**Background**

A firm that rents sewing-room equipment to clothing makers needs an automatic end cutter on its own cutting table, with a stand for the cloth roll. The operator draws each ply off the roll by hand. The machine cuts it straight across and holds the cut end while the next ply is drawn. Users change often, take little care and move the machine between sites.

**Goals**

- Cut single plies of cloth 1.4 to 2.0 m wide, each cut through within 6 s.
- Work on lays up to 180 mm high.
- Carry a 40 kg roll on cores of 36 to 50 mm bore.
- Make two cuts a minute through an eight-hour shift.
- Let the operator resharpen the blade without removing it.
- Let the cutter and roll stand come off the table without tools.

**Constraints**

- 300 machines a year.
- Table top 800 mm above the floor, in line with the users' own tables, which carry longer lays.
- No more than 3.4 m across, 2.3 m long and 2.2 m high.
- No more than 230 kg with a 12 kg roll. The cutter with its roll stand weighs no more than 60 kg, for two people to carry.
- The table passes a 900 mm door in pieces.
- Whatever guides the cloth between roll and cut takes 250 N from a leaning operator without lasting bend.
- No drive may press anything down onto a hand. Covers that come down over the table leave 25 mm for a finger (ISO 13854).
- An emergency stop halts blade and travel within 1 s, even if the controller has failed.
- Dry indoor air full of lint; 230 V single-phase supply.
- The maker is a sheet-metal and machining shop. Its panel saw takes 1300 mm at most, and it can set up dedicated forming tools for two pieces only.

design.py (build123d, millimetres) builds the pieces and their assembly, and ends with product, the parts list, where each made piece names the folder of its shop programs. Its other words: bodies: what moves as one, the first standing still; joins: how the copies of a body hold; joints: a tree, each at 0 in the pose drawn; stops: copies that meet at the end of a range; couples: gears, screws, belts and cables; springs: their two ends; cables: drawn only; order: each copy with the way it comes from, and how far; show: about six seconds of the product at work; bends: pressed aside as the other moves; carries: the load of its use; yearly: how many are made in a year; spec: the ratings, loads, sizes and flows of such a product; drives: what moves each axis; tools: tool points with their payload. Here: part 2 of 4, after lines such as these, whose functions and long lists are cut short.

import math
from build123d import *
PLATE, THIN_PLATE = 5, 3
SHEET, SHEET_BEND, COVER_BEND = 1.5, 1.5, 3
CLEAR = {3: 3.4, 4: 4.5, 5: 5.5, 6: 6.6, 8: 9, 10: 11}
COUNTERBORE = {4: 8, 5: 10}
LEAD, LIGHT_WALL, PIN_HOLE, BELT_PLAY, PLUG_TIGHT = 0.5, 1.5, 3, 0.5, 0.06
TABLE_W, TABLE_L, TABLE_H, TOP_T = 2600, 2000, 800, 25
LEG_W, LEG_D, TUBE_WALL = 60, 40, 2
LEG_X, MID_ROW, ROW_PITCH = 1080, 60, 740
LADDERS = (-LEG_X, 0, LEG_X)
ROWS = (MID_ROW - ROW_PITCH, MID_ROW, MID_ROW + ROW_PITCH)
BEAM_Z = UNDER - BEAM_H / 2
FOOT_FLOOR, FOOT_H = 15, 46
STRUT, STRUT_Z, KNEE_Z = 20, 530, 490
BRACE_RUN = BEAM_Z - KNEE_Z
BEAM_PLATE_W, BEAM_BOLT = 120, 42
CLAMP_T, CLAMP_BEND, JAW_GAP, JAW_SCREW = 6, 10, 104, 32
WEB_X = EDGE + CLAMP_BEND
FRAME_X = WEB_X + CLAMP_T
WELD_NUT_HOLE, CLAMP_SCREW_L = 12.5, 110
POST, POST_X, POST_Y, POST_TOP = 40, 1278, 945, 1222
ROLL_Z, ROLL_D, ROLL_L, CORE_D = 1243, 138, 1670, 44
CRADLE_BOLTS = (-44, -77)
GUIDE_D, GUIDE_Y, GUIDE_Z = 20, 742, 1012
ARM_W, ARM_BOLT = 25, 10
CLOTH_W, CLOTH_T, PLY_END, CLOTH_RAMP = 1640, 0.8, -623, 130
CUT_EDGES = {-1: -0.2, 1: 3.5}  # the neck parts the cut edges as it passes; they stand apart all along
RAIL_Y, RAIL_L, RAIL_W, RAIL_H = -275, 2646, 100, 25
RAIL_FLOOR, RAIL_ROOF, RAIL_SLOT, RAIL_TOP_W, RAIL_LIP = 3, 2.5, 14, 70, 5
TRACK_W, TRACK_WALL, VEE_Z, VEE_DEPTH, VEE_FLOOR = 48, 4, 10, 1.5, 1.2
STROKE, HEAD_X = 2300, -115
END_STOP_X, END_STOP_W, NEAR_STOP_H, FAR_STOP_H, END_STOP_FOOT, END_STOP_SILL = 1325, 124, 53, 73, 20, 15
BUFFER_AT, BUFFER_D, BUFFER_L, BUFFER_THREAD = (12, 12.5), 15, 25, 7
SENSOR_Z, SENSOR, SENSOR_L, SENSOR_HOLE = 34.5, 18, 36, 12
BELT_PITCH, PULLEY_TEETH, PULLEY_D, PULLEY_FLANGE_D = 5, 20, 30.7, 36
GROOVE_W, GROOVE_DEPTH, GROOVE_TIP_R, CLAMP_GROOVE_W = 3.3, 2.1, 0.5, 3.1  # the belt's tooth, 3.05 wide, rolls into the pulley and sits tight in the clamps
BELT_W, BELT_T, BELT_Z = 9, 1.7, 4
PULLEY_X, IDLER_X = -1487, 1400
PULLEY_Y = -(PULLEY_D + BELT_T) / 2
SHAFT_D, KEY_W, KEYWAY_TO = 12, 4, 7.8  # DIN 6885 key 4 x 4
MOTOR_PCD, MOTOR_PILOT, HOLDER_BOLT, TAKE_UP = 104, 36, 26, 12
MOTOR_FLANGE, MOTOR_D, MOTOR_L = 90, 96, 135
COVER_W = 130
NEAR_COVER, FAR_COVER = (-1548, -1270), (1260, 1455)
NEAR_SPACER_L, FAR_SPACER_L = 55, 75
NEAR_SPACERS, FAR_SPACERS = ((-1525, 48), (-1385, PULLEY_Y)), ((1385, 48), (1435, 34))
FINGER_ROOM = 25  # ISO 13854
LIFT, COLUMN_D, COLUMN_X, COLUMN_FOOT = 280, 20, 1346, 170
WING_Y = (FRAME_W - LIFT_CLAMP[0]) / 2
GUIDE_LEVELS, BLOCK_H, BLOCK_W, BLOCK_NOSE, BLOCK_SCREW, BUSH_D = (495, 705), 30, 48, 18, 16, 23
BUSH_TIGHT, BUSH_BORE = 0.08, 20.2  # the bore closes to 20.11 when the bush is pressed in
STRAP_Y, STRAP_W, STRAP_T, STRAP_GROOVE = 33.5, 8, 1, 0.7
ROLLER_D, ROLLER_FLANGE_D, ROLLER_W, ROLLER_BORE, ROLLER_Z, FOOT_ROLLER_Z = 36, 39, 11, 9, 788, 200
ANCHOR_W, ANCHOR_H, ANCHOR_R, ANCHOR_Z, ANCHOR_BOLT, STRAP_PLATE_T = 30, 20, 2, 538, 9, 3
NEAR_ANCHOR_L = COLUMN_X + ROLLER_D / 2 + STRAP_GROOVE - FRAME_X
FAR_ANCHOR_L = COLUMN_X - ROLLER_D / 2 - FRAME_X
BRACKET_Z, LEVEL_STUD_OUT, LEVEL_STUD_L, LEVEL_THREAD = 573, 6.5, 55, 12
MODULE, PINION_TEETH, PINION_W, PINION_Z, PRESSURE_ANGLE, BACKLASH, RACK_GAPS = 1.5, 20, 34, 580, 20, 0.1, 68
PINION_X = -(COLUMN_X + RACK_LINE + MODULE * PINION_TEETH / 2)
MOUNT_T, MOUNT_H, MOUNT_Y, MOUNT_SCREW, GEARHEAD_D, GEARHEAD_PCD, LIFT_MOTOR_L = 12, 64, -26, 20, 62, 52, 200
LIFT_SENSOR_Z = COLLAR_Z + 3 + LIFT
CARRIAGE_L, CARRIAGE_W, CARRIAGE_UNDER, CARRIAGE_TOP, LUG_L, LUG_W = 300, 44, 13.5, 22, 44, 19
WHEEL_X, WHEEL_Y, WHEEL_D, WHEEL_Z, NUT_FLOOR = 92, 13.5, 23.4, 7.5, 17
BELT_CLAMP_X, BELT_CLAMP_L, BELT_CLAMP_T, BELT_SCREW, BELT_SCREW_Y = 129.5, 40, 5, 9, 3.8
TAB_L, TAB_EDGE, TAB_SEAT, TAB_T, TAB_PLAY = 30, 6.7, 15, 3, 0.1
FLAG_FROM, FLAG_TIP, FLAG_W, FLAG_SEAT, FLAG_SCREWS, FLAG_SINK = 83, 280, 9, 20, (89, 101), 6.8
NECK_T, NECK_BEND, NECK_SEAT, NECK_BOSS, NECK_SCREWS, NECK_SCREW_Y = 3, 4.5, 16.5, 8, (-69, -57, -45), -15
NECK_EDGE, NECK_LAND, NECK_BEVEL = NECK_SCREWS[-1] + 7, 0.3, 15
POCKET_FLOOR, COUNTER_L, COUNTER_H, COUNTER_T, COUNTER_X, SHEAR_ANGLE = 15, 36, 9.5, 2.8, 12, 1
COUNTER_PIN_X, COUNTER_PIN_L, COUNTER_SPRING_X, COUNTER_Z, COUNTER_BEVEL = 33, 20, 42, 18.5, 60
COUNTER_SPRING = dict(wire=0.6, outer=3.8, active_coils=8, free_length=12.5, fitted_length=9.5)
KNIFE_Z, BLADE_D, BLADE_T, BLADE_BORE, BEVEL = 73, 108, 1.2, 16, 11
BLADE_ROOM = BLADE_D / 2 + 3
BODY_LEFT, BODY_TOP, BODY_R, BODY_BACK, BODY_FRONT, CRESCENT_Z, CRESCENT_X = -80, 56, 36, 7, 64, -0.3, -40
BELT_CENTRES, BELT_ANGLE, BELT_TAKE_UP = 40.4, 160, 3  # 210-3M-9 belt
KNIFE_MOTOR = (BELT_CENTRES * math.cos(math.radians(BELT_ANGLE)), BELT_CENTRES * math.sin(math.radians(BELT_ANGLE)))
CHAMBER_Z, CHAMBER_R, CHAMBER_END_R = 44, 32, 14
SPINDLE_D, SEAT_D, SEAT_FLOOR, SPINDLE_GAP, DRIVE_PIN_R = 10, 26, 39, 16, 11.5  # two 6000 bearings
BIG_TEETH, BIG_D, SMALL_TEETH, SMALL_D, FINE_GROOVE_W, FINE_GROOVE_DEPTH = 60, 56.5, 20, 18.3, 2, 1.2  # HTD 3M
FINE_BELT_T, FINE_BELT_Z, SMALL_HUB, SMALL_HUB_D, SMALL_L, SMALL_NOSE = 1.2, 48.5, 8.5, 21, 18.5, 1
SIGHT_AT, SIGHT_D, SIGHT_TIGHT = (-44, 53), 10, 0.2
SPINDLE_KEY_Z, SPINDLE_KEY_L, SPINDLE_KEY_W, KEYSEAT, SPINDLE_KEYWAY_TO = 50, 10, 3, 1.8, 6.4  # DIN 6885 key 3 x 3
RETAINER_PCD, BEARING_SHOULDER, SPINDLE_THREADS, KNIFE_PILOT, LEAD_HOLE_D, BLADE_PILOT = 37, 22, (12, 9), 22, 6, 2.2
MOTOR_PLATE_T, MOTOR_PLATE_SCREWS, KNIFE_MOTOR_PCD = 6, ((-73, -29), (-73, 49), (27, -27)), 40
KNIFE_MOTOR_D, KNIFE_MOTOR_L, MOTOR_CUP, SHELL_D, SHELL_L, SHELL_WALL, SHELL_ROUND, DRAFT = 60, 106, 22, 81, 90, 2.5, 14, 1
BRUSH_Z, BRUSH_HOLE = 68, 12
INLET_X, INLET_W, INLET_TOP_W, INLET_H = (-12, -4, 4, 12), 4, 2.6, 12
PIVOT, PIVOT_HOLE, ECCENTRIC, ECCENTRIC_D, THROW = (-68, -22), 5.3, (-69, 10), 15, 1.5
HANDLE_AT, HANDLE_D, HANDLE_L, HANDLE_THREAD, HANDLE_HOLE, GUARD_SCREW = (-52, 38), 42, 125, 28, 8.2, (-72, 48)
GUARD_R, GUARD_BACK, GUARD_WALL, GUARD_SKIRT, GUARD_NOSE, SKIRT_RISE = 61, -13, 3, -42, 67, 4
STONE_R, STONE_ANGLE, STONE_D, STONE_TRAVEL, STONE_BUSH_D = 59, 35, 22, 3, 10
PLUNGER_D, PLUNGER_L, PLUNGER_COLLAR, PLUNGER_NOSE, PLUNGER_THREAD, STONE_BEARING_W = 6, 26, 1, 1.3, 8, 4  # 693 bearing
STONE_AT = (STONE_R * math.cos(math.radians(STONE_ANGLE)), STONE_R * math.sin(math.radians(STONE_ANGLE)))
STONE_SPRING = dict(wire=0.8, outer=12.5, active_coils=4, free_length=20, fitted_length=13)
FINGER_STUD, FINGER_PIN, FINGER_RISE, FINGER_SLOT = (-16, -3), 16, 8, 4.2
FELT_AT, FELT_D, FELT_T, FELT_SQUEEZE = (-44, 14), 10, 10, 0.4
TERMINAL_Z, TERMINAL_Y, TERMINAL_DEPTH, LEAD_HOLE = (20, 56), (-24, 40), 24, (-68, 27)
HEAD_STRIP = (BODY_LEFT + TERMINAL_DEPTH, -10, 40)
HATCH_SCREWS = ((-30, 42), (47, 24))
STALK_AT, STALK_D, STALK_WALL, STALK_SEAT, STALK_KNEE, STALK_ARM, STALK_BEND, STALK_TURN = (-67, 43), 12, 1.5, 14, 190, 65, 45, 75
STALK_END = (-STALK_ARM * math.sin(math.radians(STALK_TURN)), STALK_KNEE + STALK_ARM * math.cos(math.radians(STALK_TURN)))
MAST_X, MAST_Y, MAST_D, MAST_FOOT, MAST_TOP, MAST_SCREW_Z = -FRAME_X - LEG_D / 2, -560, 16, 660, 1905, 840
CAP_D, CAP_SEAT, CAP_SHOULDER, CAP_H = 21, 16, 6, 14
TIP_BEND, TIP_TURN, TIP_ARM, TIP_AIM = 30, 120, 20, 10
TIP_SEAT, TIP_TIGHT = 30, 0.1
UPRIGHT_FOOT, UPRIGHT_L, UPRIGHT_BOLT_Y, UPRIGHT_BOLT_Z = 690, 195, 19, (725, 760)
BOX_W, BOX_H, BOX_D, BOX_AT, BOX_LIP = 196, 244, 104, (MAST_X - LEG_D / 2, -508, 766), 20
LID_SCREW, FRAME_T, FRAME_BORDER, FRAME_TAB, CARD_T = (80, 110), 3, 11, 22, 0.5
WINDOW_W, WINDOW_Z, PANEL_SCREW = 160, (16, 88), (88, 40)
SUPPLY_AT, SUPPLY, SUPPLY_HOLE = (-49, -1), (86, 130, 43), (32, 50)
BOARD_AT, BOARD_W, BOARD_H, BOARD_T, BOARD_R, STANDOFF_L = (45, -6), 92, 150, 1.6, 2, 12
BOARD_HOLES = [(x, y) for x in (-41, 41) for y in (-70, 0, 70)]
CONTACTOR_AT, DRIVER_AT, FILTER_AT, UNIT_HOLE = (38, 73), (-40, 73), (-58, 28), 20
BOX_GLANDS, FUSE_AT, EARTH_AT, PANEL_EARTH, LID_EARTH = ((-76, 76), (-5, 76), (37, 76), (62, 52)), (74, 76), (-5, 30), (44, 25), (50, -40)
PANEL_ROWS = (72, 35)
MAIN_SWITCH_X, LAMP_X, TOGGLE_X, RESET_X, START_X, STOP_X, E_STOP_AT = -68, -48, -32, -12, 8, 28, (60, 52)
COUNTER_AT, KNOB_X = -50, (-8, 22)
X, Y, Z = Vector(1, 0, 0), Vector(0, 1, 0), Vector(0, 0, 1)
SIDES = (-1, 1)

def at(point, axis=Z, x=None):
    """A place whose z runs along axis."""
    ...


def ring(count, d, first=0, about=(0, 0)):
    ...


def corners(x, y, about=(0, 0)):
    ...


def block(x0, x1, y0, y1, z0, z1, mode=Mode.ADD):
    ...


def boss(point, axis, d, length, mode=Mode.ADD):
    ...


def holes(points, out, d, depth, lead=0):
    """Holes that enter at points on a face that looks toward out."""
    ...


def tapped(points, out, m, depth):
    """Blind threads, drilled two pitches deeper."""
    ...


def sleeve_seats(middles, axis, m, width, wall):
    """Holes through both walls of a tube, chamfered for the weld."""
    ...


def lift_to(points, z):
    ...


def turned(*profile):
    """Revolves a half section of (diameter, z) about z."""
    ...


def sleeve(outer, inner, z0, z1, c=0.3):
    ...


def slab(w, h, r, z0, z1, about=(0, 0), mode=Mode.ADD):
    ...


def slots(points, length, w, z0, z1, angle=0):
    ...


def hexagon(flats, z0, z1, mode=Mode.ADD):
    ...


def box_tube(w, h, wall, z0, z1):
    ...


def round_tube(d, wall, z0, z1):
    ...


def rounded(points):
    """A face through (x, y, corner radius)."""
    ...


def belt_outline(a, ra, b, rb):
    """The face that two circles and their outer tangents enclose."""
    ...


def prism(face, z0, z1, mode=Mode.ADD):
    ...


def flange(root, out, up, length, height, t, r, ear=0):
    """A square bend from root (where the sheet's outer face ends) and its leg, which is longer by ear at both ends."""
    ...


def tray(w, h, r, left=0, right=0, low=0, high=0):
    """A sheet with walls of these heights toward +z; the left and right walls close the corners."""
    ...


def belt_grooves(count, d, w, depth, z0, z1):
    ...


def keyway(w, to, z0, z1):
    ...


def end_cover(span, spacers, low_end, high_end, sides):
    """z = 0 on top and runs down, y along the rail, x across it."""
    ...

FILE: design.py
def make_far_cover():
    """Its sides shut in the idler, and are cut back over the table for a finger's room."""
    length, top = FAR_COVER[1] - FAR_COVER[0], FAR_SPACER_L + SHEET
    with BuildPart() as p:
        end_cover(FAR_COVER, FAR_SPACERS, 22, top - 8, top - 8)
        block(-COVER_W / 2, COVER_W / 2, -length / 2, END_STOP_X - sum(FAR_COVER) / 2, top - CLAMP_T - FINGER_ROOM, top - 8, Mode.SUBTRACT)
    return p.part


# Carriage


BELT_SCREWS = [(s * BELT_CLAMP_X + k * BELT_SCREW, BELT_SCREW_Y) for s in SIDES for k in SIDES]


def make_carriage():
    end, side, belt = CARRIAGE_L / 2, CARRIAGE_W / 2, BELT_T / 2
    neck_x0, neck_x1 = NECK_SCREWS[0] - 10, NECK_SCREWS[-1] + 10
    half = [(end - LUG_L, -side, 3), (end - LUG_L, -belt, 3), (end, -belt, 0), (end, side, 3)]
    with BuildPart() as p:
        prism(rounded(half + [(-x, y, r) for x, y, r in reversed(half)]), CARRIAGE_UNDER, CARRIAGE_TOP)
        for s in SIDES:
            block(s * (end - LUG_L), s * end, belt, LUG_W, BELT_Z, CARRIAGE_UNDER)
        slab(neck_x1 - neck_x0 - 4, 14, 3, NECK_BOSS, CARRIAGE_UNDER, about=(NECK_SCREWS[1], NECK_SCREW_Y))
        prism(rounded([(neck_x0, -side - 5, 0), (neck_x1, -side - 5, 0), (neck_x1, 4, 2.5), (neck_x0, 4, 2.5)]), NECK_SEAT, CARRIAGE_TOP, Mode.SUBTRACT)
        prism(rounded([(-24, -4, 2), (51, -4, 2), (51, 0.5, 2), (26, 0.5, 0), (26, 3, 2), (-24, 3, 2)]), POCKET_FLOOR, CARRIAGE_TOP, Mode.SUBTRACT)
        for s in SIDES:
            slab(CARRIAGE_L / 2, FLAG_W + 0.6, 2.5, FLAG_SEAT, CARRIAGE_TOP, about=(s * (FLAG_FROM - 1 + CARRIAGE_L / 4), 0), mode=Mode.SUBTRACT)
            slab(TAB_L + 2 * TAB_PLAY, 2 * (TAB_EDGE + TAB_PLAY), 2, TAB_SEAT, CARRIAGE_TOP, about=(s * BELT_CLAMP_X, 0), mode=Mode.SUBTRACT)
        holes([(s * x, 0, FLAG_SEAT) for s in SIDES for x in FLAG_SCREWS], Z, 3, FLAG_SEAT)
        holes(lift_to(BELT_SCREWS, TAB_SEAT), Z, 3, TAB_SEAT)
        slots(corners(WHEEL_X, WHEEL_Y), 6.5, CLEAR[5], CARRIAGE_UNDER, CARRIAGE_TOP, 90)
        for wheel in corners(WHEEL_X, WHEEL_Y):
            slab(8.4, 13, 2.5, NUT_FLOOR, CARRIAGE_TOP, about=wheel, mode=Mode.SUBTRACT)
        holes([(x, NECK_SCREW_Y, NECK_SEAT) for x in NECK_SCREWS], Z, 4, NECK_SEAT)
        holes([(COUNTER_PIN_X, -side, COUNTER_Z)], -Y, 4, side - 2)
        holes([(COUNTER_SPRING_X, -side, COUNTER_Z)], -Y, 4.2, side - 2)
        holes([(COUNTER_SPRING_X, -side, COUNTER_Z)], -Y, 5, 12)
    return p.part


def make_wheel():
    """Both flanks bear in the rail's groove, and the crown clears its floor. A 625 bearing snaps in behind the lip; z = 0 on the shoulder."""
    flank = TRACK_W + 2 * (VEE_DEPTH - WHEEL_Y) + VEE_FLOOR - 5
    rise = (WHEEL_D - flank) / 2
    with BuildPart() as p:
        turned((13.5, -0.8), (flank, -0.8), (flank, 0), (WHEEL_D, rise), (WHEEL_D, 5 - rise), (flank, 5), (flank - 1.4, 5.7), (16.1, 5.7), (15.3, 5.3), (15.3, 5), (15.92, 5), (15.92, 0), (13.5, 0))
    return p.part


def make_belt_clamp():
    """Drops through the rail's slot onto eight teeth of the belt's end; its tab lies in a notch of the carriage and is screwed from above."""
    face, back, top, groove = -BELT_T / 2, -BELT_T / 2 - BELT_CLAMP_T, TAB_SEAT + TAB_T, CLAMP_GROOVE_W
    with BuildPart() as p:
        block(-BELT_CLAMP_L / 2 - 0.5, BELT_CLAMP_L / 2 + 0.5, back, face, BELT_Z, TAB_SEAT)
        prism(rounded([(-TAB_L / 2, back, 0), (TAB_L / 2, back, 0), (TAB_L / 2, TAB_EDGE, 2), (-TAB_L / 2, TAB_EDGE, 2)]), TAB_SEAT, top)
        teeth = [(BELT_PITCH * (k + 0.5) - BELT_CLAMP_L / 2, face - GROOVE_DEPTH + groove) for k in range(BELT_CLAMP_L // BELT_PITCH)]
        slots(teeth, 2 * groove, groove, BELT_Z, TAB_SEAT, 90)
        holes([(s * BELT_SCREW, BELT_SCREW_Y, top) for s in SIDES], Z, CLEAR[3], TAB_T)
    return p.part


def make_flag():
    """Runs ahead in the rail's slot and trips the sensor 120 before the buffer: the head brakes in 40, while a hand still has room before the cover, and creeps home with 60 N."""
    with BuildPart() as p:
        with BuildSketch():
            with Locations(((FLAG_FROM + FLAG_TIP) / 2, 0)):
                SlotOverall(FLAG_TIP - FLAG_FROM, FLAG_W)
        extrude(amount=THIN_PLATE)
        holes([(x, 0, THIN_PLATE) for x in FLAG_SCREWS], Z, CLEAR[3], THIN_PLATE, (FLAG_SINK - CLEAR[3]) / 2)
    return p.part


def make_counter_blade():
    """Its cutting face at z = 0; the nose slopes, so that the cloth rides up.
    It bears on the blade where the edges cross and with its nose on the pocket's wall; the spring stands between them, and 3.7 of its 15 N press the edges together."""
    with BuildPart() as p:
        prism(rounded([(0, 0, 1), (COUNTER_L, 0, 1), (COUNTER_L, COUNTER_H - 2.5, 0), (COUNTER_L - 10, COUNTER_H, 0), (0, COUNTER_H, 0)]), 0, COUNTER_T)
        with BuildSketch(Plane.YZ):
            Polygon((COUNTER_H, 0), (COUNTER_H, COUNTER_T), (COUNTER_H - COUNTER_T / math.tan(math.radians(COUNTER_BEVEL)), COUNTER_T), align=None)
        extrude(amount=COUNTER_L, both=True, mode=Mode.SUBTRACT)
        holes([(COUNTER_PIN_X - COUNTER_X, COUNTER_Z - POCKET_FLOOR, COUNTER_T)], Z, PIN_HOLE, COUNTER_T)
    return p.part


def coil(spring):
    with BuildPart() as p:
        round_tube(spring["outer"], spring["wire"], 0, spring["fitted_length"])
    return p.part


def make_counter_spring():
    return coil(COUNTER_SPRING)


def make_neck(bevel=True):
    """Carries the head on its pivot and eccentric; its leading edge is a wedge that starts behind the blade's own thickness and opens the cut."""
    back, seat = CRESCENT_Z - NECK_T, NECK_SEAT - KNIFE_Z
    root, x0, x1 = seat + NECK_T + NECK_BEND, NECK_SCREWS[0] - 7, NECK_EDGE
    with BuildPart() as p:
        prism(rounded([(x0, root, 0), (x1, root, 0), (x1, -30, 0), (-50, 22, 0), (BODY_LEFT, 22, 4), (BODY_LEFT, -34, 4), (x0, -40, 4)]), back, CRESCENT_Z)
        holes([(0, 0, CRESCENT_Z)], Z, 2 * BLADE_ROOM, NECK_T)
        flange(((x0 + x1) / 2, root, back), -Y, Z, x1 - x0, CARRIAGE_W / 2 - back, NECK_T, NECK_BEND)
        holes([(*PIVOT, CRESCENT_Z)], Z, PIVOT_HOLE, NECK_T)
        slots([ECCENTRIC], 14, 10.3, back, CRESCENT_Z, 90)
        holes([(x, seat + NECK_T, -NECK_SCREW_Y) for x in NECK_SCREWS], Y, CLEAR[4], NECK_T)
        if bevel:
            with BuildSketch(Plane.XZ):
                Polygon((x1, back), (x1, CRESCENT_Z - NECK_LAND), (x1 - (NECK_T - NECK_LAND) / math.tan(math.radians(NECK_BEVEL)), back), align=None)
            extrude(amount=KNIFE_Z, mode=Mode.SUBTRACT)
    return p.part


def make_eccentric():
    with BuildPart() as p:
        turned((0, -2.8), (9.4, -2.8), (10, -2.5), (10, 0), (ECCENTRIC_D, 0), (ECCENTRIC_D, 2.7), (ECCENTRIC_D - 0.6, 3), (0, 3))
        holes([(0, THROW, 3)], Z, PIVOT_HOLE, 6)
    return p.part


# Head


def head_outline():
    return rounded([(BODY_LEFT, -BODY_R, 5), (BODY_R, -BODY_R, 12), (BODY_R, 21, 30), (-27, BODY_TOP, 36), (BODY_LEFT, BODY_TOP, 5)])


def make_knife_housing():
    hatch = Plane.YZ.offset(BODY_LEFT)
    with BuildPart() as p:
        prism(head_outline(), CRESCENT_Z, BODY_FRONT)
        block(CRESCENT_X, BODY_R, -BODY_R, BODY_TOP, CRESCENT_Z, BODY_BACK, Mode.SUBTRACT)
        holes([(0, 0, CRESCENT_Z)], -Z, 2 * BLADE_ROOM, BODY_BACK - CRESCENT_Z)
        prism(belt_outline((0, 0), CHAMBER_R, KNIFE_MOTOR, CHAMBER_END_R), CHAMBER_Z, BODY_FRONT, Mode.SUBTRACT)
        holes([(0, 0, BODY_BACK)], -Z, SEAT_D - 0.01, SEAT_FLOOR - BODY_BACK, LEAD)
        holes([(0, 0, BODY_BACK)], -Z, BEARING_SHOULDER, CHAMBER_Z)
        tapped(lift_to(ring(3, RETAINER_PCD, 90), BODY_BACK), -Z, 3, 7)
        holes([(*FELT_AT, BODY_BACK)], -Z, FELT_D, FELT_T - FELT_SQUEEZE - BODY_BACK)
        tapped(lift_to([PIVOT, (ECCENTRIC[0], ECCENTRIC[1] + THROW)], CRESCENT_Z), -Z, 5, 12)
        tapped([(*GUARD_SCREW, CRESCENT_Z)], -Z, 4, 10)
        tapped([(*HANDLE_AT, CRESCENT_Z)], -Z, 8, 13)
        tapped(lift_to(MOTOR_PLATE_SCREWS, BODY_FRONT), Z, 4, 8)
        with BuildSketch(hatch):
            with Locations((sum(TERMINAL_Y) / 2, sum(TERMINAL_Z) / 2)):
                RectangleRounded(TERMINAL_Y[1] - TERMINAL_Y[0], TERMINAL_Z[1] - TERMINAL_Z[0], 6)
        extrude(amount=TERMINAL_DEPTH, mode=Mode.SUBTRACT)
        tapped([(BODY_LEFT, y, z) for y, z in HATCH_SCREWS], -X, 3, 6)
        tapped([HEAD_STRIP], -X, 3, 7)
        holes([(*LEAD_HOLE, BODY_FRONT)], Z, LEAD_HOLE_D, BODY_FRONT - TERMINAL_Z[1] + 2)
        holes([(STALK_AT[0], BODY_TOP, STALK_AT[1])], Y, STALK_D, STALK_SEAT)
        holes([(STALK_AT[0], BODY_TOP, STALK_AT[1])], Y, STALK_D - 2 * STALK_WALL, BODY_TOP - TERMINAL_Y[1] + 2)
        holes([(BODY_LEFT, BODY_TOP - 8, STALK_AT[1])], -X, 4, STALK_AT[0] - BODY_LEFT)
        holes([(SIGHT_AT[0], BODY_TOP, SIGHT_AT[1])], Y, SIGHT_D, BODY_TOP - KNIFE_MOTOR[1])  # through it the belt is seen and guided onto the motor's pulley
    return p.part


def make_motor_plate():
    """z = 0 on the housing, where it slides in slots to take the belt on and is drawn back with 45 N to tension it; the shell stands on the rim of its cup."""
    motor_screws = lift_to(ring(2, KNIFE_MOTOR_PCD, BELT_ANGLE - 90, KNIFE_MOTOR), 0)
    with BuildPart() as p:
        prism(head_outline(), 0, MOTOR_PLATE_T)
        boss((*KNIFE_MOTOR, MOTOR_PLATE_T), Z, SHELL_D, MOTOR_CUP)
        boss((*KNIFE_MOTOR, MOTOR_PLATE_T), Z, SHELL_D - 2 * SHELL_WALL, MOTOR_CUP, Mode.SUBTRACT)
        holes([(*KNIFE_MOTOR, MOTOR_PLATE_T)], Z, KNIFE_PILOT, MOTOR_PLATE_T, LEAD)
        holes(motor_screws, -Z, CLEAR[4], MOTOR_PLATE_T)
        holes(motor_screws, -Z, COUNTERBORE[4], 2.5)
        for points, w in ((MOTOR_PLATE_SCREWS, CLEAR[4]), ([LEAD_HOLE], LEAD_HOLE_D + 0.4)):
            slots(points, w + BELT_TAKE_UP, w, 0, MOTOR_PLATE_T, BELT_ANGLE)
    return p.part


def shell_form(inset):
    """The motor shell's outside, or its hollow."""
    length = SHELL_L - inset
    with BuildPart() as p:
        turned((0, 0), (SHELL_D - 2 * inset, 0), (SHELL_D - 2 * inset - 2 * length * math.tan(math.radians(DRAFT)), length), (0, length))
        fillet(p.edges().filter_by(GeomType.CIRCLE).sort_by(Axis.Z)[-1], SHELL_ROUND - inset)
    return p.part


def air_inlets():
    """The notches in the motor shell's rim, drawn out toward -y."""
    with BuildPart() as p:
        with BuildSketch(Plane.XZ):
            with Locations(*[(x, 0) for x in INLET_X]):
                Polygon((-INLET_W / 2, 0), (INLET_W / 2, 0), (INLET_TOP_W / 2, INLET_H), (-INLET_TOP_W / 2, INLET_H), align=None)
        extrude(amount=SHELL_D)
    return p.part


def make_motor_shell(brush_holes=True):
    screws, roof, motor_end = ring(2, KNIFE_MOTOR_PCD, 90), SHELL_L - SHELL_WALL, KNIFE_MOTOR_L - MOTOR_CUP
    with BuildPart() as p:
        add(shell_form(0))
        add(shell_form(SHELL_WALL), mode=Mode.SUBTRACT)
        with Locations(*lift_to(screws, motor_end)):
            Cone(4.2, 4.3, roof - motor_end, align=(Align.CENTER, Align.CENTER, Align.MIN))
        fillet([e for e in p.edges().filter_by(GeomType.CIRCLE).filter_by_position(Axis.Z, roof - 0.01, roof + 0.01) if e.radius < 5], 0.8)
        holes(lift_to(screws, SHELL_L), Z, CLEAR[4], SHELL_L - motor_end)
        slots([(0, y) for y in (-12, -6, 6, 12)], 28, 2.5, roof, SHELL_L)
        add(air_inlets(), mode=Mode.SUBTRACT)
        if brush_holes:
            holes([(SHELL_D / 2, 0, BRUSH_Z - MOTOR_CUP)], X, BRUSH_HOLE, SHELL_D)
    return p.part


def make_hatch():
    """Closes the terminal pocket; x as the head's y, y as its z."""
    with BuildPart() as p:
        slab(BODY_TOP + BODY_R - 2, BODY_FRONT - 2, 3, 0, SHEET, about=((BODY_TOP - BODY_R) / 2, BODY_FRONT / 2))
        holes(lift_to(HATCH_SCREWS, SHEET), Z, CLEAR[3], SHEET)
    return p.part


SPINDLE_END = 57.5


def make_spindle():
    with BuildPart() as p:
        turned((0, -BLADE_PILOT), (BLADE_BORE - 1, -BLADE_PILOT), (BLADE_BORE - 0.05, LEAD - BLADE_PILOT), (BLADE_BORE - 0.05, 0), (30, 0), (30, 3.5), (14, 3.5), (14, BODY_BACK), (SPINDLE_D, BODY_BACK),
               (SPINDLE_D, SPINDLE_END - LEAD), (SPINDLE_D - 1, SPINDLE_END), (0, SPINDLE_END))
        tapped([(0, 0, -BLADE_PILOT)], -Z, 6, SPINDLE_THREADS[0])
        tapped([(0, 0, SPINDLE_END)], Z, 4, SPINDLE_THREADS[1])
        holes([(0, 0, SPINDLE_END)], Z, 4, 1, 0.3)
        holes([(DRIVE_PIN_R, 0, 0)], -Z, 3, 3.5)
        with BuildSketch(Plane.YZ.offset(SPINDLE_D / 2 - KEYSEAT)):
            with Locations((0, SPINDLE_KEY_Z)):
                SlotOverall(SPINDLE_KEY_L, SPINDLE_KEY_W, rotation=90)
        extrude(amount=2, mode=Mode.SUBTRACT)
    return p.part


def make_spindle_washer():
    with BuildPart() as p:
        round_tube(16, (16 - CLEAR[4]) / 2, 0, THIN_PLATE)
    return p.part


def make_inner_spacer():
    with BuildPart() as p:
        sleeve(14, 10.2, 0, SPINDLE_GAP)
    return p.part


def make_outer_spacer():
    with BuildPart() as p:
        sleeve(SEAT_D - 0.2, BEARING_SHOULDER, 0, SPINDLE_GAP)
    return p.part


def under_skirt():
    """The cloth's room under guard and retainer; it rises toward the nose, which the eccentric lowers most."""
    return rounded([(-GUARD_NOSE, -GUARD_NOSE, 0), (GUARD_NOSE, -GUARD_NOSE, 0), (GUARD_NOSE, GUARD_SKIRT + SKIRT_RISE, 0), (0, GUARD_SKIRT, 0), (-GUARD_NOSE, GUARD_SKIRT, 0)])


def make_bearing_retainer():
    """Holds the bearings, and shuts the guard on the blade's flat side."""
    with BuildPart() as p:
        with BuildSketch() as outline:
            Circle(BLADE_ROOM - 0.5)
            with Locations(STONE_AT):
                Circle(STONE_D / 2 + 0.5)
            add(under_skirt(), mode=Mode.SUBTRACT)
            fillet([v for v in outline.vertices() if v.Y < GUARD_SKIRT + SKIRT_RISE and abs(v.X) > 1], 4)
        extrude(amount=SHEET)
        holes([(0, 0, SHEET)], Z, BEARING_SHOULDER, SHEET)
        holes([(*FELT_AT, SHEET)], Z, FELT_D + 1, SHEET)
        holes(lift_to(ring(3, RETAINER_PCD, 90), SHEET), Z, CLEAR[3], SHEET)
    return p.part


def make_blade():
    """Its flat side at z = 0, the bevel above."""
    with BuildPart() as p:
        turned((BLADE_BORE, 0), (BLADE_D, 0), (BLADE_D - 2 * BLADE_T / math.tan(math.radians(BEVEL)), BLADE_T), (BLADE_BORE, BLADE_T))
        holes([(DRIVE_PIN_R, 0, BLADE_T)], Z, CLEAR[3], BLADE_T)
    return p.part


def make_blade_washer():
    """Recessed over the spindle's pilot, and drilled for the drive pin and for the pin spanner that holds the spindle."""
    recess = BLADE_PILOT - BLADE_T + 0.3
    with BuildPart() as p:
        turned((BLADE_BORE + 0.2, 0), (30, 0), (30, 3), (28, 4), (CLEAR[6], 4), (CLEAR[6], recess), (BLADE_BORE + 0.2, recess))
        holes([(DRIVE_PIN_R, 0, 0)] + [(0, s * DRIVE_PIN_R, 0) for s in SIDES], -Z, CLEAR[3], 4)
    return p.part


def make_spindle_pulley():
    teeth, end = FINE_BELT_Z - BELT_PLAY, SPINDLE_END + 0.5
    with BuildPart() as p:
        turned((SPINDLE_D + 0.6, SEAT_FLOOR), (14.6, SEAT_FLOOR), (14.6, SEAT_FLOOR + 1), (20, SEAT_FLOOR + 1), (20, teeth - 2), (60, teeth - 2), (60, teeth), (BIG_D, teeth), (BIG_D, end),
               (SPINDLE_D + 0.6, end), (SPINDLE_D, end - 0.3), (SPINDLE_D, SEAT_FLOOR + 0.3))
        belt_grooves(BIG_TEETH, BIG_D, FINE_GROOVE_W, FINE_GROOVE_DEPTH, teeth, end)
        keyway(SPINDLE_KEY_W, SPINDLE_KEYWAY_TO, SEAT_FLOOR, end)
    return p.part


def make_motor_pulley():
    """z = 0 at the hub's end; its chamfer leads it into the slack belt."""
    with BuildPart() as p:
        turned((6.6, 0), (SMALL_HUB_D - 0.6, 0), (SMALL_HUB_D, 0.3), (SMALL_HUB_D, SMALL_HUB), (SMALL_D, SMALL_HUB), (SMALL_D, SMALL_L - SMALL_NOSE), (SMALL_D - 2 * SMALL_NOSE, SMALL_L),
               (6.6, SMALL_L), (6, SMALL_L - 0.3), (6, 0.3))
        belt_grooves(SMALL_TEETH, SMALL_D, FINE_GROOVE_W, FINE_GROOVE_DEPTH, SMALL_HUB, SMALL_L)
        holes([(SMALL_HUB_D / 2, 0, 4)], X, 3, SMALL_HUB_D / 2)
    return p.part


GUARD_FRONT = BODY_BACK - 0.5


def make_blade_guard():
    floor = GUARD_BACK + GUARD_WALL
    with BuildPart() as p:
        with BuildSketch(Plane.XY.offset(GUARD_BACK)) as outline:
            Circle(GUARD_R)
            with Locations(STONE_AT):
                Circle(STONE_D / 2 + 5)
            add(rounded([(BODY_LEFT, 25, 4), (0, 25, 0), (0, BODY_TOP, 0), (BODY_LEFT, BODY_TOP, 5)]))
            add(under_skirt(), mode=Mode.SUBTRACT)
            add(rounded([(0, GUARD_SKIRT, 0), (GUARD_NOSE, GUARD_SKIRT + SKIRT_RISE, 2), (GUARD_NOSE, 8, 3), (0, 8, 0)]))
            fillet([v for v in outline.vertices() if abs(math.hypot(v.X, v.Y) - GUARD_R) < 0.01 and v.Y > 0], 4)
        extrude(amount=GUARD_FRONT - GUARD_BACK)
        block(BODY_LEFT, CRESCENT_X + 1, GUARD_SKIRT, GUARD_R, CRESCENT_Z, GUARD_FRONT, Mode.SUBTRACT)
        block(BODY_LEFT, 0, GUARD_SKIRT, 25, floor, GUARD_FRONT, Mode.SUBTRACT)
        holes([(0, 0, GUARD_FRONT)], Z, 2 * BLADE_ROOM, GUARD_FRONT - floor)
        holes([(*STONE_AT, GUARD_FRONT)], Z, STONE_D + 2, GUARD_FRONT - floor)
        holes([(*STONE_AT, floor)], Z, STONE_BUSH_D, GUARD_WALL)
        holes([(*HANDLE_AT, GUARD_BACK)], -Z, HANDLE_HOLE, 20)
        holes([(*GUARD_SCREW, GUARD_BACK)], -Z, CLEAR[4], 20)
        holes([(*GUARD_SCREW, GUARD_BACK)], -Z, COUNTERBORE[4], 4.5)
        tapped([(GUARD_NOSE, *FINGER_STUD)], X, 4, 6)
        holes([(GUARD_NOSE, FINGER_STUD[0] + FINGER_PIN, FINGER_STUD[1])], X, 4, 7)
    return p.part


def make_handle():
    with BuildPart() as p:
        turned((0, 0), (HANDLE_D - 2, 0), (HANDLE_D, 1), (HANDLE_D, HANDLE_L), (0, HANDLE_L))
        fillet(p.edges().filter_by(GeomType.CIRCLE).sort_by(Axis.Z)[-1], 8)
        tapped([(0, 0, 0)], -Z, 8, HANDLE_THREAD)
    return p.part


def make_finger_guard():
    """z = 0 on the guard, y up from its stud; a pin in the same slot keeps it upright, and the toe rides over the cloth."""
    drop, top = KNIFE_Z - RAIL_H - 4 + FINGER_STUD[0], FINGER_PIN + 7
    with BuildPart() as p:
        prism(rounded([(-9, -drop + 5.5, 0), (9, -drop + 5.5, 0), (9, top, 4), (-9, top, 4)]), 0, SHEET)
        flange((0, -drop + 5.5, 0), -Y, Z, 18, 14, SHEET, 4)
        slots([(0, (FINGER_PIN - FINGER_RISE) / 2)], FINGER_PIN + FINGER_RISE + FINGER_SLOT, FINGER_SLOT, 0, SHEET, 90)
    return p.part


def make_stone_bush():
    """Pressed in from inside the guard, up to its flange."""
    with BuildPart() as p:
        turned((6.1, -1), (14, -1), (14, 0), (STONE_BUSH_D + 0.04, 0), (STONE_BUSH_D + 0.04, GUARD_WALL), (9.8, GUARD_WALL + 0.3), (9.8, 11.7), (9.2, 12), (6.1, 12))
    return p.part


def make_stone_plunger():
    """z = 0 on the bush's flange. It only slides; the stone spins on its own bearing, which is screwed to the nose."""
    with BuildPart() as p:
        turned((0, -PLUNGER_NOSE), (4.4, -PLUNGER_NOSE), (4.4, -PLUNGER_COLLAR), (9, -PLUNGER_COLLAR), (9, 0), (PLUNGER_D, 0), (PLUNGER_D, PLUNGER_L - 0.3), (PLUNGER_D - 0.6, PLUNGER_L), (0, PLUNGER_L))
        tapped([(0, 0, -PLUNGER_NOSE)], -Z, 3, PLUNGER_THREAD)
    return p.part


def make_stone_button():
    with BuildPart() as p:
        turned((6.6, 0), (17, 0), (18, 0.5), (18, 11), (14, 13), (0, 13), (0, 9), (6, 9), (6, 0.3))
        holes([(9, 0, 4)], X, 3, 9)
    return p.part


def make_stone_spring():
    return coil(STONE_SPRING)


def make_oil_felt():
    with BuildPart() as p:
        boss((0, 0, 0), Z, FELT_D, FELT_T)
    return p.part


def make_stalk():
    with BuildPart() as p:
        with BuildLine(Plane.XZ) as path:
            FilletPolyline((0, 0), (0, STALK_KNEE), STALK_END, radius=STALK_BEND)
        with BuildSketch():
            Circle(STALK_D / 2)
            Circle(STALK_D / 2 - STALK_WALL, mode=Mode.SUBTRACT)
        sweep(path=path.line)
    return p.part


# Mast and control box


def make_upright():
    with BuildPart() as p:
        box_tube(LEG_D, LEG_W, TUBE_WALL, 0, UPRIGHT_L)
        sleeve_seats([(0, s * UPRIGHT_BOLT_Y, z - UPRIGHT_FOOT) for s in SIDES for z in UPRIGHT_BOLT_Z], X, 6, LEG_D, TUBE_WALL)
        holes([(0, -LEG_W / 2, MAST_SCREW_Z - UPRIGHT_FOOT)], -Y, CLEAR[6], TUBE_WALL)
    return p.part


def make_mast_plate():
    """Closes an end of the upright, and guides the mast."""
    with BuildPart() as p:
        slab(LEG_D, LEG_W, 2 * TUBE_WALL, 0, THIN_PLATE)
        holes([(0, 0, THIN_PLATE)], Z, MAST_D + 0.8, THIN_PLATE)
    return p.part


def make_mast():
    """Stands fast in the upright, and holds the knife cable clear of the cloth."""
    with BuildPart() as p:
        round_tube(MAST_D, LIGHT_WALL, 0, MAST_TOP - MAST_FOOT)
    return p.part


def make_mast_tip():
    """Of the stalk's tube; turns the knife cable toward the head, so that the pull cannot kink it. z = 0 on the mast's end."""
    with BuildPart() as p:
        with BuildLine(Plane.XZ) as path:
            shank = Line((0, -TIP_SEAT), (0, CAP_H))
            bow = JernArc(shank @ 1, shank % 1, TIP_BEND, -TIP_TURN)
            Line(bow @ 1, bow @ 1 + (bow % 1) * TIP_ARM)
        with BuildSketch(Plane.XY.offset(-TIP_SEAT)):
            Circle(STALK_D / 2)
            Circle(STALK_D / 2 - STALK_WALL, mode=Mode.SUBTRACT)
        sweep(path=path.line)
    return p.part


def make_tip_socket():
    """Pressed onto the mast and round its tip; z = 0 on the mast's end."""
    wide, narrow = MAST_D - TIP_TIGHT, STALK_D - TIP_TIGHT
    with BuildPart() as p:
        turned((wide + 2 * LEAD, -CAP_SEAT), (CAP_D, -CAP_SEAT), (CAP_D, CAP_SHOULDER), (MAST_D, CAP_H), (narrow + 2 * LEAD, CAP_H), (narrow, CAP_H - LEAD),
               (narrow, 0), (wide, 0), (wide, LEAD - CAP_SEAT))
    return p.part


BOX_BOLTS = [(BOX_AT[1] - MAST_Y + s * UPRIGHT_BOLT_Y, z - BOX_AT[2]) for s in SIDES for z in UPRIGHT_BOLT_Z]

STANDOFFS = [(BOARD_AT[0] + x, BOARD_AT[1] + y) for x, y in BOARD_HOLES]
WALL_UNIT_HOLES = [(y + s * UNIT_HOLE, z) for y, z in (CONTACTOR_AT, DRIVER_AT) for s in SIDES]
UNIT_FIXINGS = [(s * UNIT_HOLE, 0) for s in SIDES]
FILTER_HOLES = [(FILTER_AT[0] + s * UNIT_HOLE, FILTER_AT[1]) for s in SIDES]
PANEL_SCREWS = corners(*PANEL_SCREW, about=(0, BOX_D / 2))


def make_control_box():
    k, floor = SHEET_BEND + SHEET, -BOX_H / 2
    with BuildPart() as p:
        tray(BOX_W, BOX_H, SHEET_BEND, BOX_D, BOX_D, BOX_D - k, BOX_D - k)
        for s in SIDES:
            flange((0, s * BOX_H / 2, BOX_D - k), Z, Y * -s, BOX_W - 2 * k, BOX_LIP, SHEET, SHEET_BEND)
        holes(lift_to(corners(*LID_SCREW), BOX_D), Z, 5.4, SHEET)
        holes(lift_to(BOX_BOLTS, SHEET), Z, CLEAR[6], SHEET)
        holes(lift_to(corners(*SUPPLY_HOLE, about=SUPPLY_AT), SHEET), Z, CLEAR[3], SHEET)
        holes(lift_to(STANDOFFS, SHEET), Z, 4.2, SHEET)
        holes([(-BOX_W / 2, y, z) for y, z in WALL_UNIT_HOLES], -X, CLEAR[4], SHEET)
        holes([(x, floor, z) for x, z in FILTER_HOLES], -Y, CLEAR[4], SHEET)
        holes([(x, floor, z) for x, z in BOX_GLANDS], -Y, 16.3, SHEET)
        holes([(FUSE_AT[0], floor, FUSE_AT[1])], -Y, 12.5, SHEET)
        holes([(EARTH_AT[0], floor, EARTH_AT[1])], -Y, 4, SHEET)
        holes([(x, BOX_H / 2, z) for x, z in PANEL_SCREWS], Y, 4.2, SHEET)
        block(-WINDOW_W / 2, WINDOW_W / 2, BOX_H / 2 - SHEET, BOX_H / 2, *WINDOW_Z, Mode.SUBTRACT)
        with BuildSketch(Plane.YZ.offset(-BOX_W / 2)):
            with Locations(*[(s * (72 + 8 * k), 28) for s in SIDES for k in range(5)]):
                SlotOverall(32, 4, rotation=90)  # vents
        extrude(amount=SHEET, mode=Mode.SUBTRACT)
    return p.part


def front_layer(w, h, t):
    slab(w, h, 2, 0, t)
    holes(lift_to(corners(*LID_SCREW), t), Z, CLEAR[4], t)


def make_box_lid():
    with BuildPart() as p:
        front_layer(BOX_W, BOX_H, SHEET)
        holes([(*LID_EARTH, SHEET)], Z, 4, SHEET)
    return p.part


CARD_W, CARD_H = 2 * LID_SCREW[0] + 16, 2 * LID_SCREW[1] + 16


def make_front_card():
    with BuildPart() as p:
        front_layer(CARD_W, CARD_H, CARD_T)
    return p.part


def make_card_frame():
    x, y = CARD_W / 2 - FRAME_BORDER, CARD_H / 2 - FRAME_BORDER
    half = [(x, -y, 4), (x, y - FRAME_TAB + 6, 2), (x - FRAME_TAB, y - FRAME_TAB + 6, 4), (x - FRAME_TAB, y, 2)]
    with BuildPart() as p:
        front_layer(CARD_W, CARD_H, FRAME_T)
        prism(rounded(half + [(-a, b, r) for a, b, r in reversed(half)]), 0, FRAME_T, Mode.SUBTRACT)
    return p.part


def on_panel(x, z):
    """From the box's x and z to the panel's x and y."""
    return (x, BOX_D / 2 - z)


def make_operator_panel():
    front, back = PANEL_ROWS
    cut = lambda points, d: holes(lift_to([on_panel(*q) for q in points], SHEET), Z, d, SHEET)
    with BuildPart() as p:
        slab(BOX_W - 6, BOX_D - 6, 3, 0, SHEET)
        cut(PANEL_SCREWS, CLEAR[3])
        cut([(x, front) for x in (RESET_X, START_X, STOP_X)], 12.2)
        cut([(LAMP_X, front), (TOGGLE_X, front)] + [(x, back) for x in KNOB_X], 8.2)
        cut([E_STOP_AT], 22.3)
        cut([PANEL_EARTH], 4)
        slab(19.2, 13, 0.3, 0, SHEET, about=on_panel(MAIN_SWITCH_X, front), mode=Mode.SUBTRACT)
        slab(45, 22.2, 0.3, 0, SHEET, about=on_panel(COUNTER_AT, back), mode=Mode.SUBTRACT)  # DIN 48 x 24 cut-out
    return p.part


def make_controller_board():
    with BuildPart() as p:
        slab(BOARD_W, BOARD_H, BOARD_R, 0, BOARD_T)
        holes(lift_to(BOARD_HOLES, BOARD_T), Z, 3.2, BOARD_T)
    return p.part


# Standard parts


def shank(m, length, top=0):
    c = min(0.12 * m, 0.6)
    return (m, top), (m, c - length), (m - 2 * c, -length), (0, -length)


def cap_screw(m, length):
    head, key = {3: (5.5, 2.5), 4: (7, 3), 5: (8.5, 4), 6: (10, 5)}[m]
    with BuildPart() as p:
        turned((0, m), (0.9 * head, m), (head, 0.9 * m), (head, 0), *shank(m, length))
        hexagon(key, 0.45 * m, m, Mode.SUBTRACT)
    return p.part


def button_screw(m, length):
    head, key, k = {3: 5.7, 4: 7.6, 5: 9.5, 6: 10.5}[m], {3: 2, 4: 2.5, 5: 3, 6: 4}[m], 0.55 * m
    with BuildPart() as p:
        turned((0, k), (0.5 * head, k), (0.9 * head, 0.4 * k), (head, 0.15 * k), (head, 0), *shank(m, length))
        hexagon(key, 0.3 * k, k, Mode.SUBTRACT)
    return p.part


def countersunk_screw(m, length):
    with BuildPart() as p:
        turned((0, 0), (2.24 * m, 0), *shank(m, length, -0.62 * m))
        hexagon({3: 2, 5: 3}[m], -0.4 * m, 0, Mode.SUBTRACT)
    return p.part


FLATS = {3: 5.5, 4: 7, 5: 8, 6: 10, 8: 13}


def hex_bolt(m, length):
    with BuildPart() as p:
        hexagon(FLATS[m], 0, {5: 3.5, 6: 4, 8: 5.3}[m])
        turned((0, 0), *shank(m, length))
    return p.part


def set_screw(m, length):
    with BuildPart() as p:
        turned((0, 0), *shank(m, length))
        hexagon(m / 2, -0.39 * length, 0, Mode.SUBTRACT)
    return p.part


def dog_screw(length):
    """An M4 set screw with a dog point."""
    with BuildPart() as p:
        turned((0, 0), (4, 0), (4, 3 - length), (2.5, 2.2 - length), (2.5, -length), (0, -length))
        hexagon(2, -2.5, 0, Mode.SUBTRACT)
    return p.part


def stud(m, length):
    with BuildPart() as p:
        turned((0, 0), *shank(m, length))
    return p.part


def nut(m, height, flats=None):
    with BuildPart() as p:
        hexagon(flats or FLATS[m], 0, height)
        holes([(0, 0, height)], Z, m, height)
    return p.part


def lock_nut():
    """M3, with its nylon ring."""
    with BuildPart() as p:
        hexagon(FLATS[3], 0, 2.4)
        turned((0, 2.4), (5.2, 2.4), (5.2, 3.5), (4.4, 4), (0, 4))
        holes([(0, 0, 4)], Z, 3, 4)
    return p.part


def washer(outer, inner, t):
    with BuildPart() as p:
        round_tube(outer, (outer - inner) / 2, 0, t)
    return p.part


def dowel(d, length):
    c = 0.1 * d
    with BuildPart() as p:
        turned((0, 0), (d - 2 * c, 0), (d, c), (d, length - c), (d - 2 * c, length), (0, length))
    return p.part


def spring_pin(d, length):
    """As fitted, its slit closed; free, it is 0.3 to 0.5 larger."""
    with BuildPart() as p:
        turned((0.6 * d, 0), (0.9 * d, 0), (d + 0.02, 0.2 * d), (d + 0.02, length - 0.2 * d), (0.9 * d, length), (0.6 * d, length))
    return p.part


def revolved(*profile):
    with BuildPart() as p:
        turned(*profile)
    return p.part


def bearing(bore, outer, width):
    """Inner and outer ring; the seals lie 0.3 deep."""
    inner, shield = bore + 0.32 * (outer - bore), outer - 0.27 * (outer - bore)
    return washer(inner, bore, width), revolved((inner, 0.3), (shield, 0.3), (shield, 0), (outer, 0), (outer, width), (shield, width), (shield, width - 0.3), (inner, width - 0.3))


def gland():
    with BuildPart() as p:
        turned((9.6, -8), (16, -8), (16, 0), (15.2, 0), (15.2, 5.5), (21.2, 5.5), (21.2, 19), (15.2, 25), (9.6, 25))
        hexagon(19, 0, 3.5)
        holes([(0, 0, 25)], Z, 9.6, 33)
    return p.part


def cover_spacer(length):
    with BuildPart() as p:
        hexagon(8, 0, length)
        turned((0, 0), *shank(5, 6))
        holes([(0, 0, length)], Z, 5, 10)
    return p.part


def parallel_key():
    with BuildPart() as p:
        with BuildSketch():
            SlotOverall(SPINDLE_KEY_L, SPINDLE_KEY_W)
        extrude(amount=SPINDLE_KEY_W)
    return p.part


# Bought units


def levelling_foot():
    with BuildPart() as p:
        slab(LEG_W + 5, LEG_D + 5, 6, 11, FOOT_H)
        slab(LEG_W - PLUG_TIGHT, LEG_D - PLUG_TIGHT, 2 * TUBE_WALL, FOOT_FLOOR, FOOT_H, mode=Mode.SUBTRACT)
        turned((0, 0), (48, 0), (48, 5), (36, 9), (20, 11), (0, 11))
    return p.part


def tube_plug(w, h, wall):
    with BuildPart() as p:
        slab(w, h, 2 * wall, 0, 3)
        slab(w - 2 * wall + PLUG_TIGHT, h - 2 * wall + PLUG_TIGHT, wall + PLUG_TIGHT, -12, 0)
        slab(w - 2 * wall - 4, h - 2 * wall - 4, wall, -12, 0, mode=Mode.SUBTRACT)
    return p.part


def blanking_plug(hole):
    return revolved((hole - 4, -6), (hole - 0.6, -6), (hole + SIGHT_TIGHT, -5), (hole + SIGHT_TIGHT, -2), (hole - 0.2, -2), (hole - 0.2, 0), (hole + 4, 0), (hole + 4, 1), (hole + 2, 2), (0, 2), (0, 0), (hole - 4, 0))


def clamp_screw():
    """z = 0 at its tip."""
    hub = -CLAMP_SCREW_L
    with BuildPart() as p:
        turned((0, 0), (8.8, 0), (10, -0.6), (10, hub), (18, hub), (20, hub - 8), (46, hub - 11), (50, hub - 15), (50, hub - 19), (42, hub - 24), (0, hub - 25))
        holes(lift_to(ring(6, 58), hub), Z, 14, 26)
    return p.part


def traverse_motor():
    """z = 0 on the flange's face."""
    with BuildPart() as p:
        slab(MOTOR_FLANGE, MOTOR_FLANGE, 6, -20, 0)
        turned((0, -20), (MOTOR_D, -20), (MOTOR_D, 6 - MOTOR_L), (MOTOR_D - 12, -MOTOR_L), (0, -MOTOR_L))
        block(30, 76, -18, 42, -110, -52)
        boss((0, 0, 0), Z, MOTOR_PILOT, 4)
        holes([(0, 0, 4)], Z, 15.1, 24)
        holes(lift_to(ring(4, MOTOR_PCD, 45), 0), Z, 6, 14)
    return p.part


def output_shaft(shoulder, end, keyed):
    """A gearhead's output shaft, z = 0 on the gearhead's face."""
    with BuildPart() as p:
        turned((0, -20), (15, -20), (15, shoulder), (SHAFT_D, shoulder), (SHAFT_D, end - LEAD), (SHAFT_D - 1, end), (0, end))
        if keyed:
            block(4, 7.5, -KEY_W / 2, KEY_W / 2, shoulder + 1, end - 1)
        holes([(0, 0, end)], Z, 5, 12)
    return p.part


def lift_motor():
    """z = 0 on the gearhead's face, y down; the plug box hangs under the brake."""
    with BuildPart() as p:
        turned((0, 0), (GEARHEAD_D, 0), (GEARHEAD_D, -68), (56, -68), (56, -72), (GEARHEAD_D, -72), (GEARHEAD_D, -162), (58, -162), (58, -165), (GEARHEAD_D, -165),
               (GEARHEAD_D, 4 - LIFT_MOTOR_L), (GEARHEAD_D - 8, -LIFT_MOTOR_L), (0, -LIFT_MOTOR_L))
        block(-20, 20, 20, 46, -LIFT_MOTOR_L + 2, -LIFT_MOTOR_L + 38)
        boss((0, 0, 0), Z, MOTOR_PILOT - 0.05, 3)
        holes([(0, 0, 3)], Z, 15.1, 23)
        holes(lift_to(ring(4, GEARHEAD_PCD, 45), 0), Z, 5, 12)
    return p.part


def knife_motor():
    with BuildPart() as p:
        boss((0, 0, 0), Z, KNIFE_MOTOR_D, KNIFE_MOTOR_L)
        boss((0, 0, 0), -Z, KNIFE_PILOT - 0.05, 2)
        holes([(0, 0, -2)], -Z, 6.1, 22)
        holes(lift_to(ring(2, KNIFE_MOTOR_PCD, BELT_ANGLE - 90), 0), -Z, 4, 8)
        holes(lift_to(ring(2, KNIFE_MOTOR_PCD, 90), KNIFE_MOTOR_L), Z, 4, 8)
        for s in SIDES:
            holes([(s * KNIFE_MOTOR_D / 2, 0, BRUSH_Z)], X * s, 10, 7)
    return p.part


def belt(a, da, b, db, t):
    """A toothed belt's back, on the tips of its pulleys"""
    with BuildPart() as p:
        prism(belt_outline(a, da / 2 + t, b, db / 2 + t), 0, BELT_W)
        prism(belt_outline(a, da / 2, b, db / 2), 0, BELT_W, Mode.SUBTRACT)
    return p.part


def stone():
    """With the outer ring of its bearing, z as the plunger's; the face lies on the blade's bevel."""
    slope, back, front = math.tan(math.radians(BEVEL)), -PLUNGER_NOSE, -PLUNGER_NOSE - STONE_BEARING_W
    rim = GUARD_BACK + GUARD_WALL + 1 + STONE_TRAVEL + (STONE_D / 2 - STONE_R + BLADE_D / 2) * slope
    return revolved((4.6, back - 0.3), (6.6, back - 0.3), (6.6, back), (STONE_D, back), (STONE_D, rim), (8, rim - (STONE_D - 8) / 2 * slope), (8, front), (6.6, front), (6.6, front + 0.3), (4.6, front + 0.3))


def guide_bush():
    outer, top = BUSH_D + BUSH_TIGHT, BLOCK_H + 1.5
    return revolved((BUSH_BORE, LEAD), (BUSH_BORE + 2 * LEAD, 0), (22.4, 0), (outer, 0.8), (outer, BLOCK_H), (30, BLOCK_H), (30, top), (BUSH_BORE + 2 * LEAD, top), (BUSH_BORE, top - LEAD))


def sensor():
    with BuildPart() as p:
        slab(SENSOR, SENSOR_L, 1.5, 0, SENSOR)
        holes([(0, s * SENSOR_HOLE, SENSOR) for s in SIDES], Z, 3.2, SENSOR)
    return p.part


def terminal_strip(length, fixings):
    with BuildPart() as p:
        slab(length, 16, 1, 0, 4)
        slab(length - 14 if len(fixings) > 1 else length, 16, 1, 0, 14)
        holes([(x, 0, 14) for x in fixings], Z, 3.2, 14)
        holes([(x, 0, 14) for x in fixings], Z, 6, 10)
    return p.part


def housed_unit(w, h, d, fixings, m):
    """A unit that is screwed to a wall at z = 0."""
    with BuildPart() as p:
        slab(w, h, 2, 0, d)
        holes(lift_to(fixings, 0), -Z, m, 8)
    return p.part


def panel_part(m, bezel, cap, rise, depth):
    """A round panel part: its cap above z = 0, its threaded neck and its contacts below."""
    return revolved((0, rise), (cap - 1.5, rise), (cap, rise - 1), (cap, 2), (bezel, 2), (bezel, 0), (m, 0), (m, -10), (m - 1.5, -10), (m - 1.5, -depth), (0, -depth))


def emergency_stop():
    return revolved((0, 27), (22, 26), (30, 22), (30, 17), (18, 15), (18, 7), (28, 6), (28, 0), (22, 0), (22, -12), (20, -12), (20, -40), (0, -40))


def snap_in_unit(bezel, body, depth, rise):
    """A rectangular panel part; its side springs catch under the panel."""
    with BuildPart() as p:
        slab(*bezel, 1, 0, 2)
        slab(body[0] - 3, body[1] - 3, 1, 2, rise)
        block(-body[0] / 2, body[0] / 2, -body[1] / 2, body[1] / 2, -depth, 0)
        for s in SIDES:
            with BuildSketch(Plane.XZ):
                Polygon((s * body[0] / 2, -SHEET), (s * (body[0] / 2 + 0.7), -SHEET), (s * body[0] / 2, -8), align=None)
            extrude(amount=3, both=True)
    return p.part


def mains_plug():
    with BuildPart() as p:
        turned((0, 0), (10, 0), (14, -22), (36, -34), (37, -58), (0, -58))
        for s in SIDES:
            boss((s * 9.5, 0, -58), -Z, 4.8, 19)
    return p.part


# Cloth


def cloth(lines):
    """A strip of cloth whose underside follows lines in y and z."""
    with BuildPart() as p:
        with BuildSketch(Plane.YZ):
            with BuildLine():
                add(lines)
                offset(amount=CLOTH_T, side=Side.LEFT)
            make_face()
        extrude(amount=CLOTH_W / 2, both=True)
    return p.part


def over_rail(side):
    """From the cut, over the rail's shoulder, down to the table."""
    top = TABLE_H + RAIL_H
    return [(RAIL_Y + CUT_EDGES[side], top), (RAIL_Y + side * RAIL_TOP_W / 2, top), (RAIL_Y + side * CLOTH_RAMP, TABLE_H)]


def cloth_web():
    """From the cut along the table, up behind the guide bar and onto the roll."""
    rise, reach = ROLL_Z - GUIDE_Z, POST_Y - GUIDE_Y
    slope = math.atan2(rise, reach) + math.asin((ROLL_D / 2 + GUIDE_D / 2 + CLOTH_T) / math.hypot(rise, reach))
    at_bar = (GUIDE_Y + (GUIDE_D / 2 + CLOTH_T) * math.sin(slope), GUIDE_Z - (GUIDE_D / 2 + CLOTH_T) * math.cos(slope))
    at_roll = (POST_Y - ROLL_D / 2 * math.sin(slope), ROLL_Z + ROLL_D / 2 * math.cos(slope))
    sag = (at_bar[1] - TABLE_H) / (1 - math.cos(slope))
    lands = (at_bar[0] - sag * math.sin(slope), TABLE_H)
    with BuildLine() as path:
        Polyline(*over_rail(1), lands)
        TangentArc(lands, at_bar, tangent=(1, 0))
        Line(at_bar, at_roll)
    return cloth(path.edges())


def cut_ply():
    with BuildLine() as path:
        Polyline((PLY_END, TABLE_H), *reversed(over_rail(-1)))
    return cloth(path.edges())


# Places

rail = Pos(0, RAIL_Y, TABLE_H)
carriage = rail * Pos(HEAD_X, 0, 0)
head = at((HEAD_X, RAIL_Y, TABLE_H + KNIFE_Z), -Y, X)
knife_motor_at = head * Pos(*KNIFE_MOTOR, BODY_FRONT + MOTOR_PLATE_T)
stalk_at = head * at((STALK_AT[0], BODY_TOP - STALK_SEAT, STALK_AT[1]), Y, X)
stone_at = head * at((*STONE_AT, GUARD_BACK), -Z, X)
plunger_at = stone_at * Pos(0, 0, -GUARD_WALL - 1)
finger_at = head * at((GUARD_NOSE, *FINGER_STUD), X, -Z)
lift_drive = at((PINION_X, RAIL_Y + MOUNT_Y, PINION_Z), Y, X)
pulley = rail * Pos(PULLEY_X, PULLEY_Y, 0)
idler = rail * Pos(IDLER_X, PULLEY_Y, 0)
mast_top = Pos(MAST_X, MAST_Y, MAST_TOP) * Rot(0, 0, TIP_AIM)
along_tip = lambda angle: mast_top * Pos(TIP_BEND, 0, CAP_H) * Rot(0, angle, 0) * Pos(-TIP_BEND, 0, 0)
box = at(BOX_AT, -X, -Y)
panel = box * at((0, BOX_H / 2, BOX_D / 2), Y, X)
facing = lambda side: Rot(0, 0, 180 if side > 0 else 0)
on_edge = lambda side, y: Pos(side * WEB_X, y, TABLE_H) * facing(side)
floor_of_box = lambda x, z, inside=0: box * at((x, -BOX_H / 2 + inside * SHEET, z), Y if inside else -Y, X)
wall_of_box = lambda y, z: box * at((-BOX_W / 2 + SHEET, y, z), X, Y)
control = lambda x, z: panel * Pos(*on_panel(x, z), SHEET)
under_control = lambda x, z: panel * at((*on_panel(x, z), 0), -Z, Y)

# Near and far post, near lift, far lift, mast
JAWS = [p * Pos(JAW_SCREW, 0, 0) for p in [on_edge(s, POST_Y) for s in SIDES] + [on_edge(s, RAIL_Y + k * WING_Y) for s in SIDES for k in SIDES] + [on_edge(-1, MAST_Y)]]
BAYS = [(s, y) for y in ROWS for s in SIDES]
BRACE_FEET = [(x, y, way, x == 0 and way > 0) for y in ROWS for x, way in ((-LEG_X, 1), (0, -1), (0, 1), (LEG_X, -1))]
BRACE_BOLTS = [(Vector(x, y, KNEE_Z), x == 0) for x in LADDERS for y in ROWS] + [(Vector(x + way * BRACE_RUN, y, BEAM_Z), outer) for x, y, way, outer in BRACE_FEET]
BEAM_BOLTS = [(x, y + s * BEAM_BOLT) for x in LADDERS for y in ROWS for s in SIDES]
POST_BOLTS = [(s, y, z) for s in SIDES for y, z in [(POST_Y, ROLL_Z + h) for h in CRADLE_BOLTS] + [(POST_Y + k * ARM_BOLT, GUIDE_Z) for k in SIDES]]
GUIDES = [(s, z) for s in SIDES for z in GUIDE_LEVELS]
ROLLERS = [(-COLUMN_X, ROLLER_Z), (COLUMN_X, ROLLER_Z), (COLUMN_X, FOOT_ROLLER_Z)]
ANCHORS = [at((s * FRAME_X, RAIL_Y + STRAP_Y, ANCHOR_Z), X * s, Y) for s in SIDES]
ANCHOR_TOPS = [a * Pos(0, 0, length) for a, length in zip(ANCHORS, (NEAR_ANCHOR_L, FAR_ANCHOR_L))]
BRACKET = ANCHORS[1] * Pos(0, BRACKET_Z - ANCHOR_Z, 0)
LEVEL_STUD = Pos(FRAME_X + LEVEL_STUD_OUT, RAIL_Y + STRAP_Y, 0) * Rot(0, 0, 90)
END_STOPS = [rail * at((s * END_STOP_X, 0, 0), X * s, Y * s) for s in SIDES]
BUFFERS = [p * Pos(s * BUFFER_AT[0], BUFFER_AT[1], 0) for s, p in zip(SIDES, END_STOPS)]
SENSORS = [p * at((0, SENSOR_Z, 0), -Z, Y) for p in END_STOPS] + [at((-WEB_X, RAIL_Y, LIFT_SENSOR_Z), -X, Z)]
